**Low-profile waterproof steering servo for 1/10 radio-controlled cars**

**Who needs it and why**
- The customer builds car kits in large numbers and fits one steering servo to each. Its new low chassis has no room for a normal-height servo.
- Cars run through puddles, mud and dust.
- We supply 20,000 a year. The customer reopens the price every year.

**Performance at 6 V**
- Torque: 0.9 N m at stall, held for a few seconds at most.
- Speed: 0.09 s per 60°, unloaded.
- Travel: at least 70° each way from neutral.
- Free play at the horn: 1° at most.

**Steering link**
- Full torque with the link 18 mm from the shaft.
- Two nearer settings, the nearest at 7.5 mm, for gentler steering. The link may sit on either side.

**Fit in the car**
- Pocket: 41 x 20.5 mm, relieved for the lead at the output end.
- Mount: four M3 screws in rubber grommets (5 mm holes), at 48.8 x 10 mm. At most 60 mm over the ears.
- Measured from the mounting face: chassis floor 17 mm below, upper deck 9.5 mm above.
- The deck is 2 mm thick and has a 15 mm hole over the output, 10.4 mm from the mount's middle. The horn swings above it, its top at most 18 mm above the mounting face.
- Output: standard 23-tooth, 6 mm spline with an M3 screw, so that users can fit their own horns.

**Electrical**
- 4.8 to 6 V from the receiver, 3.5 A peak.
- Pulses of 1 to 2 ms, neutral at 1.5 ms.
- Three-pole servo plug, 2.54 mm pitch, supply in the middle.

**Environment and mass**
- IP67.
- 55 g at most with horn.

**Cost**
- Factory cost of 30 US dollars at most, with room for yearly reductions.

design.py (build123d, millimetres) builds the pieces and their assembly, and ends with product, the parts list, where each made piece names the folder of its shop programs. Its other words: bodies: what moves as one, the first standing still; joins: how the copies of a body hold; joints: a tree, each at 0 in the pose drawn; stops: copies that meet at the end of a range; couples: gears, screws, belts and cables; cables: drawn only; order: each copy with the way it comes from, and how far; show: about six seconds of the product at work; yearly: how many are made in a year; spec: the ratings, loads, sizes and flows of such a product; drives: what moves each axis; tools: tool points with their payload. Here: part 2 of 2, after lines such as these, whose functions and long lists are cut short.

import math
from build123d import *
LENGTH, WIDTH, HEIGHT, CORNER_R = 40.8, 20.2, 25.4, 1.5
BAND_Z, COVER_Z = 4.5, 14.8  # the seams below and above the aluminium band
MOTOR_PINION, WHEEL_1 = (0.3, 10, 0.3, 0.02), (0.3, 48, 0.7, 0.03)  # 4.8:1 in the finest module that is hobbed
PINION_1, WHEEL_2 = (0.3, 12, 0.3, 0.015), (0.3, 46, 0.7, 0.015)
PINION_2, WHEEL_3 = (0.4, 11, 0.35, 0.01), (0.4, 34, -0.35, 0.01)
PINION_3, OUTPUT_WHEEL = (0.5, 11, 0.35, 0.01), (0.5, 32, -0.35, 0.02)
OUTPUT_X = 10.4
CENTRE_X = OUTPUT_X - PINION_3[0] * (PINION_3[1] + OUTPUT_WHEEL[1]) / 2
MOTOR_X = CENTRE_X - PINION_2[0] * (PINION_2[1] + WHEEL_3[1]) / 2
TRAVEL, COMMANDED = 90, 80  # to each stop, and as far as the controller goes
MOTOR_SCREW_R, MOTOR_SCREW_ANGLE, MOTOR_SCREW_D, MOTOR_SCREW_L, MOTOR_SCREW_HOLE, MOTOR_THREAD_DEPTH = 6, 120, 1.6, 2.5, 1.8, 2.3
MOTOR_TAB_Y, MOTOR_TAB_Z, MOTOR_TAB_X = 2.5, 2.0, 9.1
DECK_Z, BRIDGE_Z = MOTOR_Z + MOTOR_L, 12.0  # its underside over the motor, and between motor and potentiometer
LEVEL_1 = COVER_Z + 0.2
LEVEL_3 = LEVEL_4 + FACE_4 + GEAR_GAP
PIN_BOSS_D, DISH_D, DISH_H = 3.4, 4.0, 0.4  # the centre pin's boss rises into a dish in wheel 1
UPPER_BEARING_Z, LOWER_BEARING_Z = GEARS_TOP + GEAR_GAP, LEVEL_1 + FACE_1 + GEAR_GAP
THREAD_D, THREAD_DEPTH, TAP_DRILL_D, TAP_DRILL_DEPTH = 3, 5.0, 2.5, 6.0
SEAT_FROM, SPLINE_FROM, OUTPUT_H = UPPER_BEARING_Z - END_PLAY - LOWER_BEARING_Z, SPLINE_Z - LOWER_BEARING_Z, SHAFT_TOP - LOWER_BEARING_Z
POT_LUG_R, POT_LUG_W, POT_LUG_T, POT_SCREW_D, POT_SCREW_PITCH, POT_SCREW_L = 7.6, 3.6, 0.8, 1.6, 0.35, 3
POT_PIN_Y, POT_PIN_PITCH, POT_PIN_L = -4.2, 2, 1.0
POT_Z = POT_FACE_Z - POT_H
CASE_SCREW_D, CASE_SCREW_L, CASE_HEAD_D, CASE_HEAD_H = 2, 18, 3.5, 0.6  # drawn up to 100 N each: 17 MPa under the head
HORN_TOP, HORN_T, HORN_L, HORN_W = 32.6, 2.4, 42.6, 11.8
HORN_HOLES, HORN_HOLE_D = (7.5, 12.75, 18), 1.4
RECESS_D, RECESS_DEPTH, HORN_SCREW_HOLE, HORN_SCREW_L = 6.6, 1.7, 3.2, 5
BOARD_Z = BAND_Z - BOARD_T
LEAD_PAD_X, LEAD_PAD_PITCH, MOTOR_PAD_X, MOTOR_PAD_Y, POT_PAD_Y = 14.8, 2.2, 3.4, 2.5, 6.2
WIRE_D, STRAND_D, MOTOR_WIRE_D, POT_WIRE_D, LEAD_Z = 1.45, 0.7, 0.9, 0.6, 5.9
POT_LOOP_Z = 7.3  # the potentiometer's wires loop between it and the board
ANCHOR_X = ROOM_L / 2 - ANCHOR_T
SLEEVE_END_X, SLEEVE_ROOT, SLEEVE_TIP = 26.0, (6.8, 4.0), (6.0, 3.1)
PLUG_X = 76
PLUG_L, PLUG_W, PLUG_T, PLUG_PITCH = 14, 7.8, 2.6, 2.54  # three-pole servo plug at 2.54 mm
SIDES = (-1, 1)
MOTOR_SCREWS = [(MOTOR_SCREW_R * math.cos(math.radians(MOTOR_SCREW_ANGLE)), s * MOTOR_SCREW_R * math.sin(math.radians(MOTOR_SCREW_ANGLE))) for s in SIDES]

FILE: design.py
def made(folder, material, finish):
    return {"folder": folder, "material": material, "finish": finish}


def bought(name, material, finish, grams, **more):
    return {"bought": name, "material": material, "finish": finish, "grams": grams, **more}


def shank(d, pitch, length):
    return [{"male": True, "d": d, "pitch": pitch, "from": [0, 0, 0], "to": [0, 0, -length]}]


def hinge(name, x, z, **more):
    return {"name": name, "type": "hinge", "on": "case", "moves": name, "at": [x, 0, z], "axis": [0, 0, 1], **more}


def mesh(follows, drive, pinion_teeth, wheel_teeth, between):
    return {"follows": follows, "drive": drive, "ratio": -wheel_teeth[1] / pinion_teeth[1], "between": between}


def wire(d, colour, *points):
    return {"d": d, "finish": f"{colour} plastic", "through": [["case", list(at), list(way)] for at, way in points]}


def put(copies, way=(0, 0, 1), travel=20):
    return {"put": copies if isinstance(copies, list) else [copies], "from": list(way), "travel": travel}


def numbered(piece, count):
    return [f"{piece}-{k + 1}" for k in range(count)]


BLACK, BELOW, ALONG = "#2b2a29 plastic", (0, 0, -1), (1, 0, 0)
MOTOR_NAME = "coreless DC motor 17 x 13, shaft 1.5, 6 V, 19400 rpm, 9 mN m and 3.1 A stalled"
POT_NAME = "servo potentiometer 11 mm, 5k linear, 220 deg, blade shaft 3, with lug"
UPPER_NAME, LOWER_NAME = "ball bearing MR106, open, 6 x 10 x 2.5", "ball bearing 618/5, open, 5 x 11 x 3"
UPPER_PARTS, LOWER_PARTS = ([f"{which} bearing {part}-1" for part in ("outer ring", "inner ring", "balls")] for which in ("Upper", "Lower"))

product = {
    "name": "Low-profile waterproof steering servo",
    "yearly": 20000,
    "pieces": {
        "Top cover": made("top_cover", "PA6-GF30", BLACK),
        "Bottom cover": made("bottom_cover", "PA6-GF30", BLACK),
        "Middle section": {**made("middle_section", "aluminium 6061-T6", "#1f58a8 anodised aluminium"),
                           "threads": [{"male": False, "d": POT_SCREW_D, "pitch": POT_SCREW_PITCH, "from": [OUTPUT_X - POT_LUG_R, 0, BRIDGE_Z], "to": [OUTPUT_X - POT_LUG_R, 0, COVER_Z]}]},
        "Horn": made("horn", "PA6-GF30", BLACK),
        "Label": made("label", "PET", "#b3955a plastic"),
        "Insulator": made("insulator", "PET", "white plastic"),
        "Grommet": made("grommet", "rubber NBR", "black rubber"),
        "Motor pinion": made("motor_pinion", "brass C360", "brass"),
        "Wheel 1": made("wheel_1", "acetal (POM)", "white plastic"),
        "Pinion 1": made("pinion_1", "stainless steel 420", "steel"),
        "Wheel 2": made("wheel_2", "stainless steel 420", "steel"),
        "Pinion 2": made("pinion_2", "stainless steel 420", "steel"),
        "Wheel 3": made("wheel_3", "stainless steel 420", "steel"),
        "Pinion 3": made("pinion_3", "stainless steel 420", "steel"),
        "Output gear": {**made("output_gear", "stainless steel 420", "steel"),
                        "threads": [{"male": False, "d": THREAD_D, "pitch": 0.5, "from": [0, 0, OUTPUT_H], "to": [0, 0, OUTPUT_H - THREAD_DEPTH]}]},
        "Pin bush": made("pin_bush", "brass C360", "brass"),
        "Potentiometer key": made("pot_key", "PA6", "white plastic"),
        "Board": made("board", "FR4", "green"),
        "Motor": bought(MOTOR_NAME, "steel", "nickel", 12.5,
                        threads=[{"male": False, "d": MOTOR_SCREW_D, "pitch": 0.35, "from": [x, y, 0], "to": [x, y, -MOTOR_THREAD_DEPTH]} for x, y in MOTOR_SCREWS]),
        "Motor rotor": bought(MOTOR_NAME, "copper", "copper", 2.0),
        "Potentiometer": bought(POT_NAME, "PBT-GF30", "dark grey plastic", 0.8),
        "Potentiometer shaft": bought(POT_NAME, "brass", "brass", 0.4),
        "Upper bearing outer ring": bought(UPPER_NAME, "bearing steel", "ground steel", 0.28),
        "Upper bearing inner ring": bought(UPPER_NAME, "bearing steel", "ground steel", 0.19),
        "Upper bearing balls": bought(UPPER_NAME, "bearing steel", "steel", 0.08),
        "Lower bearing outer ring": bought(LOWER_NAME, "bearing steel", "ground steel", 0.55),
        "Lower bearing inner ring": bought(LOWER_NAME, "bearing steel", "ground steel", 0.32),
        "Lower bearing balls": bought(LOWER_NAME, "bearing steel", "steel", 0.2),
        "Centre pin": bought("hardened precision dowel pin 2 m6 x 10, steel, length within 0.05, ends broken 0.15", "hardened steel, 60 HRC", "ground steel", 0.25),
        "Second pin": bought("hardened precision dowel pin 2 m6 x 6, steel, length within 0.05, ends broken 0.15", "hardened steel, 60 HRC", "ground steel", 0.15),
        "Horn screw": bought("thin pan head screw M3 x 5, cross recess, with locking patch", "steel", "blackened steel", 0.45, threads=shank(THREAD_D, 0.5, HORN_SCREW_L)),
        "Motor screw": bought("precision pan head screw M1.6 x 2.5, cross recess, with locking patch", "steel", "nickel", 0.06, threads=shank(MOTOR_SCREW_D, 0.35, MOTOR_SCREW_L)),
        "Potentiometer screw": bought("pan head screw M1.6 x 3, cross recess, with locking patch", "steel", "nickel", 0.08, threads=shank(POT_SCREW_D, POT_SCREW_PITCH, POT_SCREW_L)),
        "Case screw": bought("thread-forming screw 2 x 18, thin pan head, cross recess", "stainless steel 304", "blackened steel", 0.45, threads=shank(CASE_SCREW_D, -0.6, CASE_SCREW_L)),
        "Shaft ring": {"bought": "ORING 6x0.8", "material": "rubber NBR", "finish": "black rubber"},
        "Seam ring": bought("O-ring 30 x 0.6, drawn as it lies stretched in its groove", "rubber NBR", "black rubber", 0.04),
        "Plug": bought("servo lead with keyed power and signal plug, 3 poles at 2.54, 6 V, 5 A peak", "PA6", "#1f4fb0 plastic", 0.5),
    },
    "bodies": {
        "case": ["Middle section-1"],
        "output": ["Output gear-1", "Horn-1", "Horn screw-1", "Potentiometer key-1", "Potentiometer shaft-1", "Upper bearing inner ring-1",
                   "Lower bearing outer ring-1", "Lower bearing balls-1"],
        "gear 3": ["Wheel 3-1", "Pinion 3-1"],
        "gear 2": ["Wheel 2-1", "Pinion 2-1"],
        "gear 1": ["Wheel 1-1", "Pinion 1-1"],
        "rotor": ["Motor rotor-1", "Motor pinion-1"],
    },
    "joins": [
        ["Motor pinion-1", "Motor rotor-1", "press"],
        ["Wheel 1-1", "Pinion 1-1", "overmould"],
        ["Pinion 2-1", "Wheel 2-1", "press"],
        ["Pinion 3-1", "Wheel 3-1", "press"],
        ["Centre pin-1", "Middle section-1", "press"],  # m6 in holes reamed H7, which the anodising closes by 0.01
        ["Second pin-1", "Middle section-1", "press"],
        ["Potentiometer key-1", "Output gear-1", "press"],  # by its crush ribs
        ["Potentiometer key-1", "Potentiometer shaft-1", "press"],  # light: the ribs slide along the blade with the output's end play
        ["Lower bearing outer ring-1", "Output gear-1", "press"],
        ["Upper bearing outer ring-1", "Top cover-1", "press"],  # light; its shoulder and the output's collar keep it in
        ["Pin bush-1", "Top cover-1", "press"],
        ["Pin bush-2", "Top cover-1", "press"],
        ["Label-1", "Top cover-1", "glue"],  # self-adhesive film
        ["Insulator-1", "Potentiometer-1", "glue"],  # self-adhesive film
    ],
    "joints": [
        hinge("output", OUTPUT_X, UPPER_BEARING_Z, range=[-TRAVEL, TRAVEL]),
        hinge("gear 3", CENTRE_X, LEVEL_3),
        hinge("gear 2", MOTOR_X, LEVEL_3),
        hinge("gear 1", CENTRE_X, LEVEL_1),
        hinge("rotor", MOTOR_X, DECK_Z),
    ],
    "stops": [{"joint": "output", "at": side * TRAVEL, "between": ["Output gear-1", "Top cover-1"]} for side in SIDES],
    "couples": [
        mesh("gear 3", "output", PINION_3, OUTPUT_WHEEL, ["Pinion 3-1", "Output gear-1"]),
        mesh("gear 2", "gear 3", PINION_2, WHEEL_3, ["Pinion 2-1", "Wheel 3-1"]),
        mesh("gear 1", "gear 2", PINION_1, WHEEL_2, ["Pinion 1-1", "Wheel 2-1"]),
        mesh("rotor", "gear 1", MOTOR_PINION, WHEEL_1, ["Motor pinion-1", "Wheel 1-1"]),
    ],
    # 19400 rpm / 165.4 gives 704 degrees a second, unloaded; 0.9 N m takes 8.4 of the motor's 9 mN m, with the greased teeth and pins passing 65%.
    "drives": [{"joint": "output", "by": ["Motor-1", "Motor rotor-1"], "rated": 0.9, "peak": 0.9, "speed": 704, "brake": False}],
    "tools": [{"on": "Horn-1", "at": [OUTPUT_X, -HORN_HOLES[-1], HORN_TOP], "payload_kg": 5.1}],
    # Rails: 4.8 to 6 V, 3.5 A peak, from the receiver by the red and black cores to J1; 3.3 V, 10 mA, from regulator U2.
    # Command: 1 to 2 ms pulses by the blue core to J1 and controller U1.
    # Motor: 3.1 A stalled, from the MOSFET bridge by J2 and two wires. Potentiometer: 3.3 V, wiper and ground by J3 and three wires.
    # There is no brake and no stop button: the drive ends with the supply.
    # The position loop, the limit 10 degrees short of each stop, the slowing before a reversal and the cut-out at a lasting stall are U1's firmware, which is not part of this design
    # All eight wires are soldered on the bench, before anything goes into the case. Those to motor and potentiometer are about 20 mm long, and lie in
    # service loops under and over the board, so that it can stand beside the opening while these two are screwed in or changed
    # The lead is bonded into the grommet's bore, which takes a pull off its solder joints. It is one flat ribbon, drawn as three round cores
    "cables": [
        *[wire(STRAND_D, "grey",  # the lead's tinned ends, through the board
               ((LEAD_PAD_X, k * LEAD_PAD_PITCH, BOARD_Z), (0, 0, 1)),
               ((LEAD_PAD_X, k * LEAD_PAD_PITCH, BAND_Z + WIRE_D / 2), (0, 0, 1)))
          for k in (1, 0, -1)],
        *[wire(WIRE_D, colour,
               ((LEAD_PAD_X, k * LEAD_PAD_PITCH, BAND_Z + WIRE_D / 2), (1, -0.6 * k, 0.5)),
               ((ANCHOR_X, k * WIRE_D, LEAD_Z), ALONG),
               ((SLEEVE_END_X, k * WIRE_D, LEAD_Z), ALONG),
               ((PLUG_X - 20, k * WIRE_D, BAND_Z + 0.3), (1, 0, -0.08)),
               ((PLUG_X + 1.5, k * PLUG_PITCH, PLUG_T / 2), ALONG))
          for k, colour in ((1, "#1462d6"), (0, "#d2303a"), (-1, "#262626"))],
        *[wire(MOTOR_WIRE_D, colour,
               ((MOTOR_X + MOTOR_TAB_X, side * MOTOR_TAB_Y, MOTOR_TAB_Z), ALONG),
               ((6.2, side * 1.2, 1.6), ALONG),
               ((9.0, side * 4.0, 1.6), (0, side, 0)),
               ((6.2, side * 6.8, 1.6), (-1, 0, 0)),
               ((MOTOR_PAD_X, side * MOTOR_PAD_Y, BOARD_Z - MOTOR_WIRE_D / 2), (0, -side, 0.7)))
          for side, colour in ((1, "red"), (-1, "black"))],
        *[wire(POT_WIRE_D, colour,
               ((OUTPUT_X + k * POT_PIN_PITCH, POT_PIN_Y, POT_Z - POT_PIN_L), (0, 1, -0.2)),
               ((6.6 + k * POT_PIN_PITCH, -1.3, POT_LOOP_Z + 0.7 * k), (-1, 0, 0)),
               ((4.2 + k * POT_PIN_PITCH, 1.1, POT_LOOP_Z + 0.7 * k), (0, 1, 0)),
               ((6.6 + k * POT_PIN_PITCH, 3.5, POT_LOOP_Z + 0.7 * k), (1, 0.2, 0)),
               ((OUTPUT_X + k * POT_PIN_PITCH, POT_PAD_Y, BAND_Z), BELOW))
          for k, colour in ((-1, "red"), (0, "yellow"), (1, "green"))],
    ],
    "order": [
        {"group": "gear 1", "steps": [{"put": ["Pinion 1-1"]}, put("Wheel 1-1", BELOW, 5)]},  # the wheel is moulded on
        {"group": "gear 2", "steps": [{"put": ["Wheel 2-1"]}, put("Pinion 2-1", travel=5)]},
        {"group": "gear 3", "steps": [{"put": ["Pinion 3-1"]}, put("Wheel 3-1", travel=5)]},
        {"group": "motor", "steps": [{"put": ["Motor-1", "Motor rotor-1"]}, put("Motor pinion-1", travel=5)]},
        {"group": "output", "steps": [{"put": ["Output gear-1"]}, put("Potentiometer key-1", BELOW, 8), put(LOWER_PARTS, BELOW, 6)]},
        {"group": "top", "steps": [{"put": ["Top cover-1"]}, put(numbered("Pin bush", 2), BELOW, 14), put("Shaft ring-1", BELOW, 16), put(UPPER_PARTS, BELOW, 16)]},
        {"group": "bottom", "steps": [{"put": ["Bottom cover-1"]}, put("Seam ring-1", travel=4)]},
        # on the bench the lead is threaded through the grommet, and lead, motor and potentiometer are soldered to the board
        {"group": "amplifier", "steps": [{"put": ["Board-1"]}, put("Grommet-1", ALONG, 10)]},
        {"put": ["Middle section-1"]},
        put("Second pin-1", travel=5),
        {"put": ["@gear 1"], "path": [[0, 0, DISH_H + 0.1], [0, -WIDTH, 0]]},  # it slides in under the tower, and drops onto its boss
        put("Centre pin-1", travel=12),
        put("@motor", BELOW, 14),  # with thermal paste on its can
        put(numbered("Motor screw", 2), travel=14),
        put(["Potentiometer-1", "Potentiometer shaft-1"], BELOW, 22),
        put("Potentiometer screw-1", BELOW, 14),
        put("Insulator-1", BELOW, 10),
        put("@amplifier", BELOW, 8),  # the wires fold into their loops
        put("Plug-1", ALONG, 10),  # it hangs on the lead, and comes with the amplifier
        put("Seam ring-2", travel=12),
        # grease goes on both pins and into the bearings now, and on all teeth once the gears are in
        put("@gear 2", travel=12),
        put("@output", travel=12),
        put("@gear 3", travel=15),
        put("@top"),  # the shaft enters its bearing, then the pegs their holes, and last the pins their bushes
        put("@bottom", BELOW, 10),
        put(numbered("Case screw", 4), BELOW, 24),
        put("Label-1", travel=8),
        put("Horn-1", travel=8),
        put("Horn screw-1", travel=10),
    ],
    "show": [
        {"move": {"output": 45}, "seconds": 0.8}, {"move": {"output": -45}, "seconds": 1.0}, {"move": {"output": 0}, "seconds": 0.6},
        {"move": {"output": COMMANDED}, "seconds": 1.0}, {"move": {"output": -COMMANDED}, "seconds": 1.6}, {"move": {"output": 0}, "seconds": 1.0},
    ],
    "spec": {
        "grams": 50,
        "volts": 6, "watts": 19,  # stalled
        "ip": 67,
        "loads": [{"joint": "output", "newton_metres": 0.9}],
    },
}
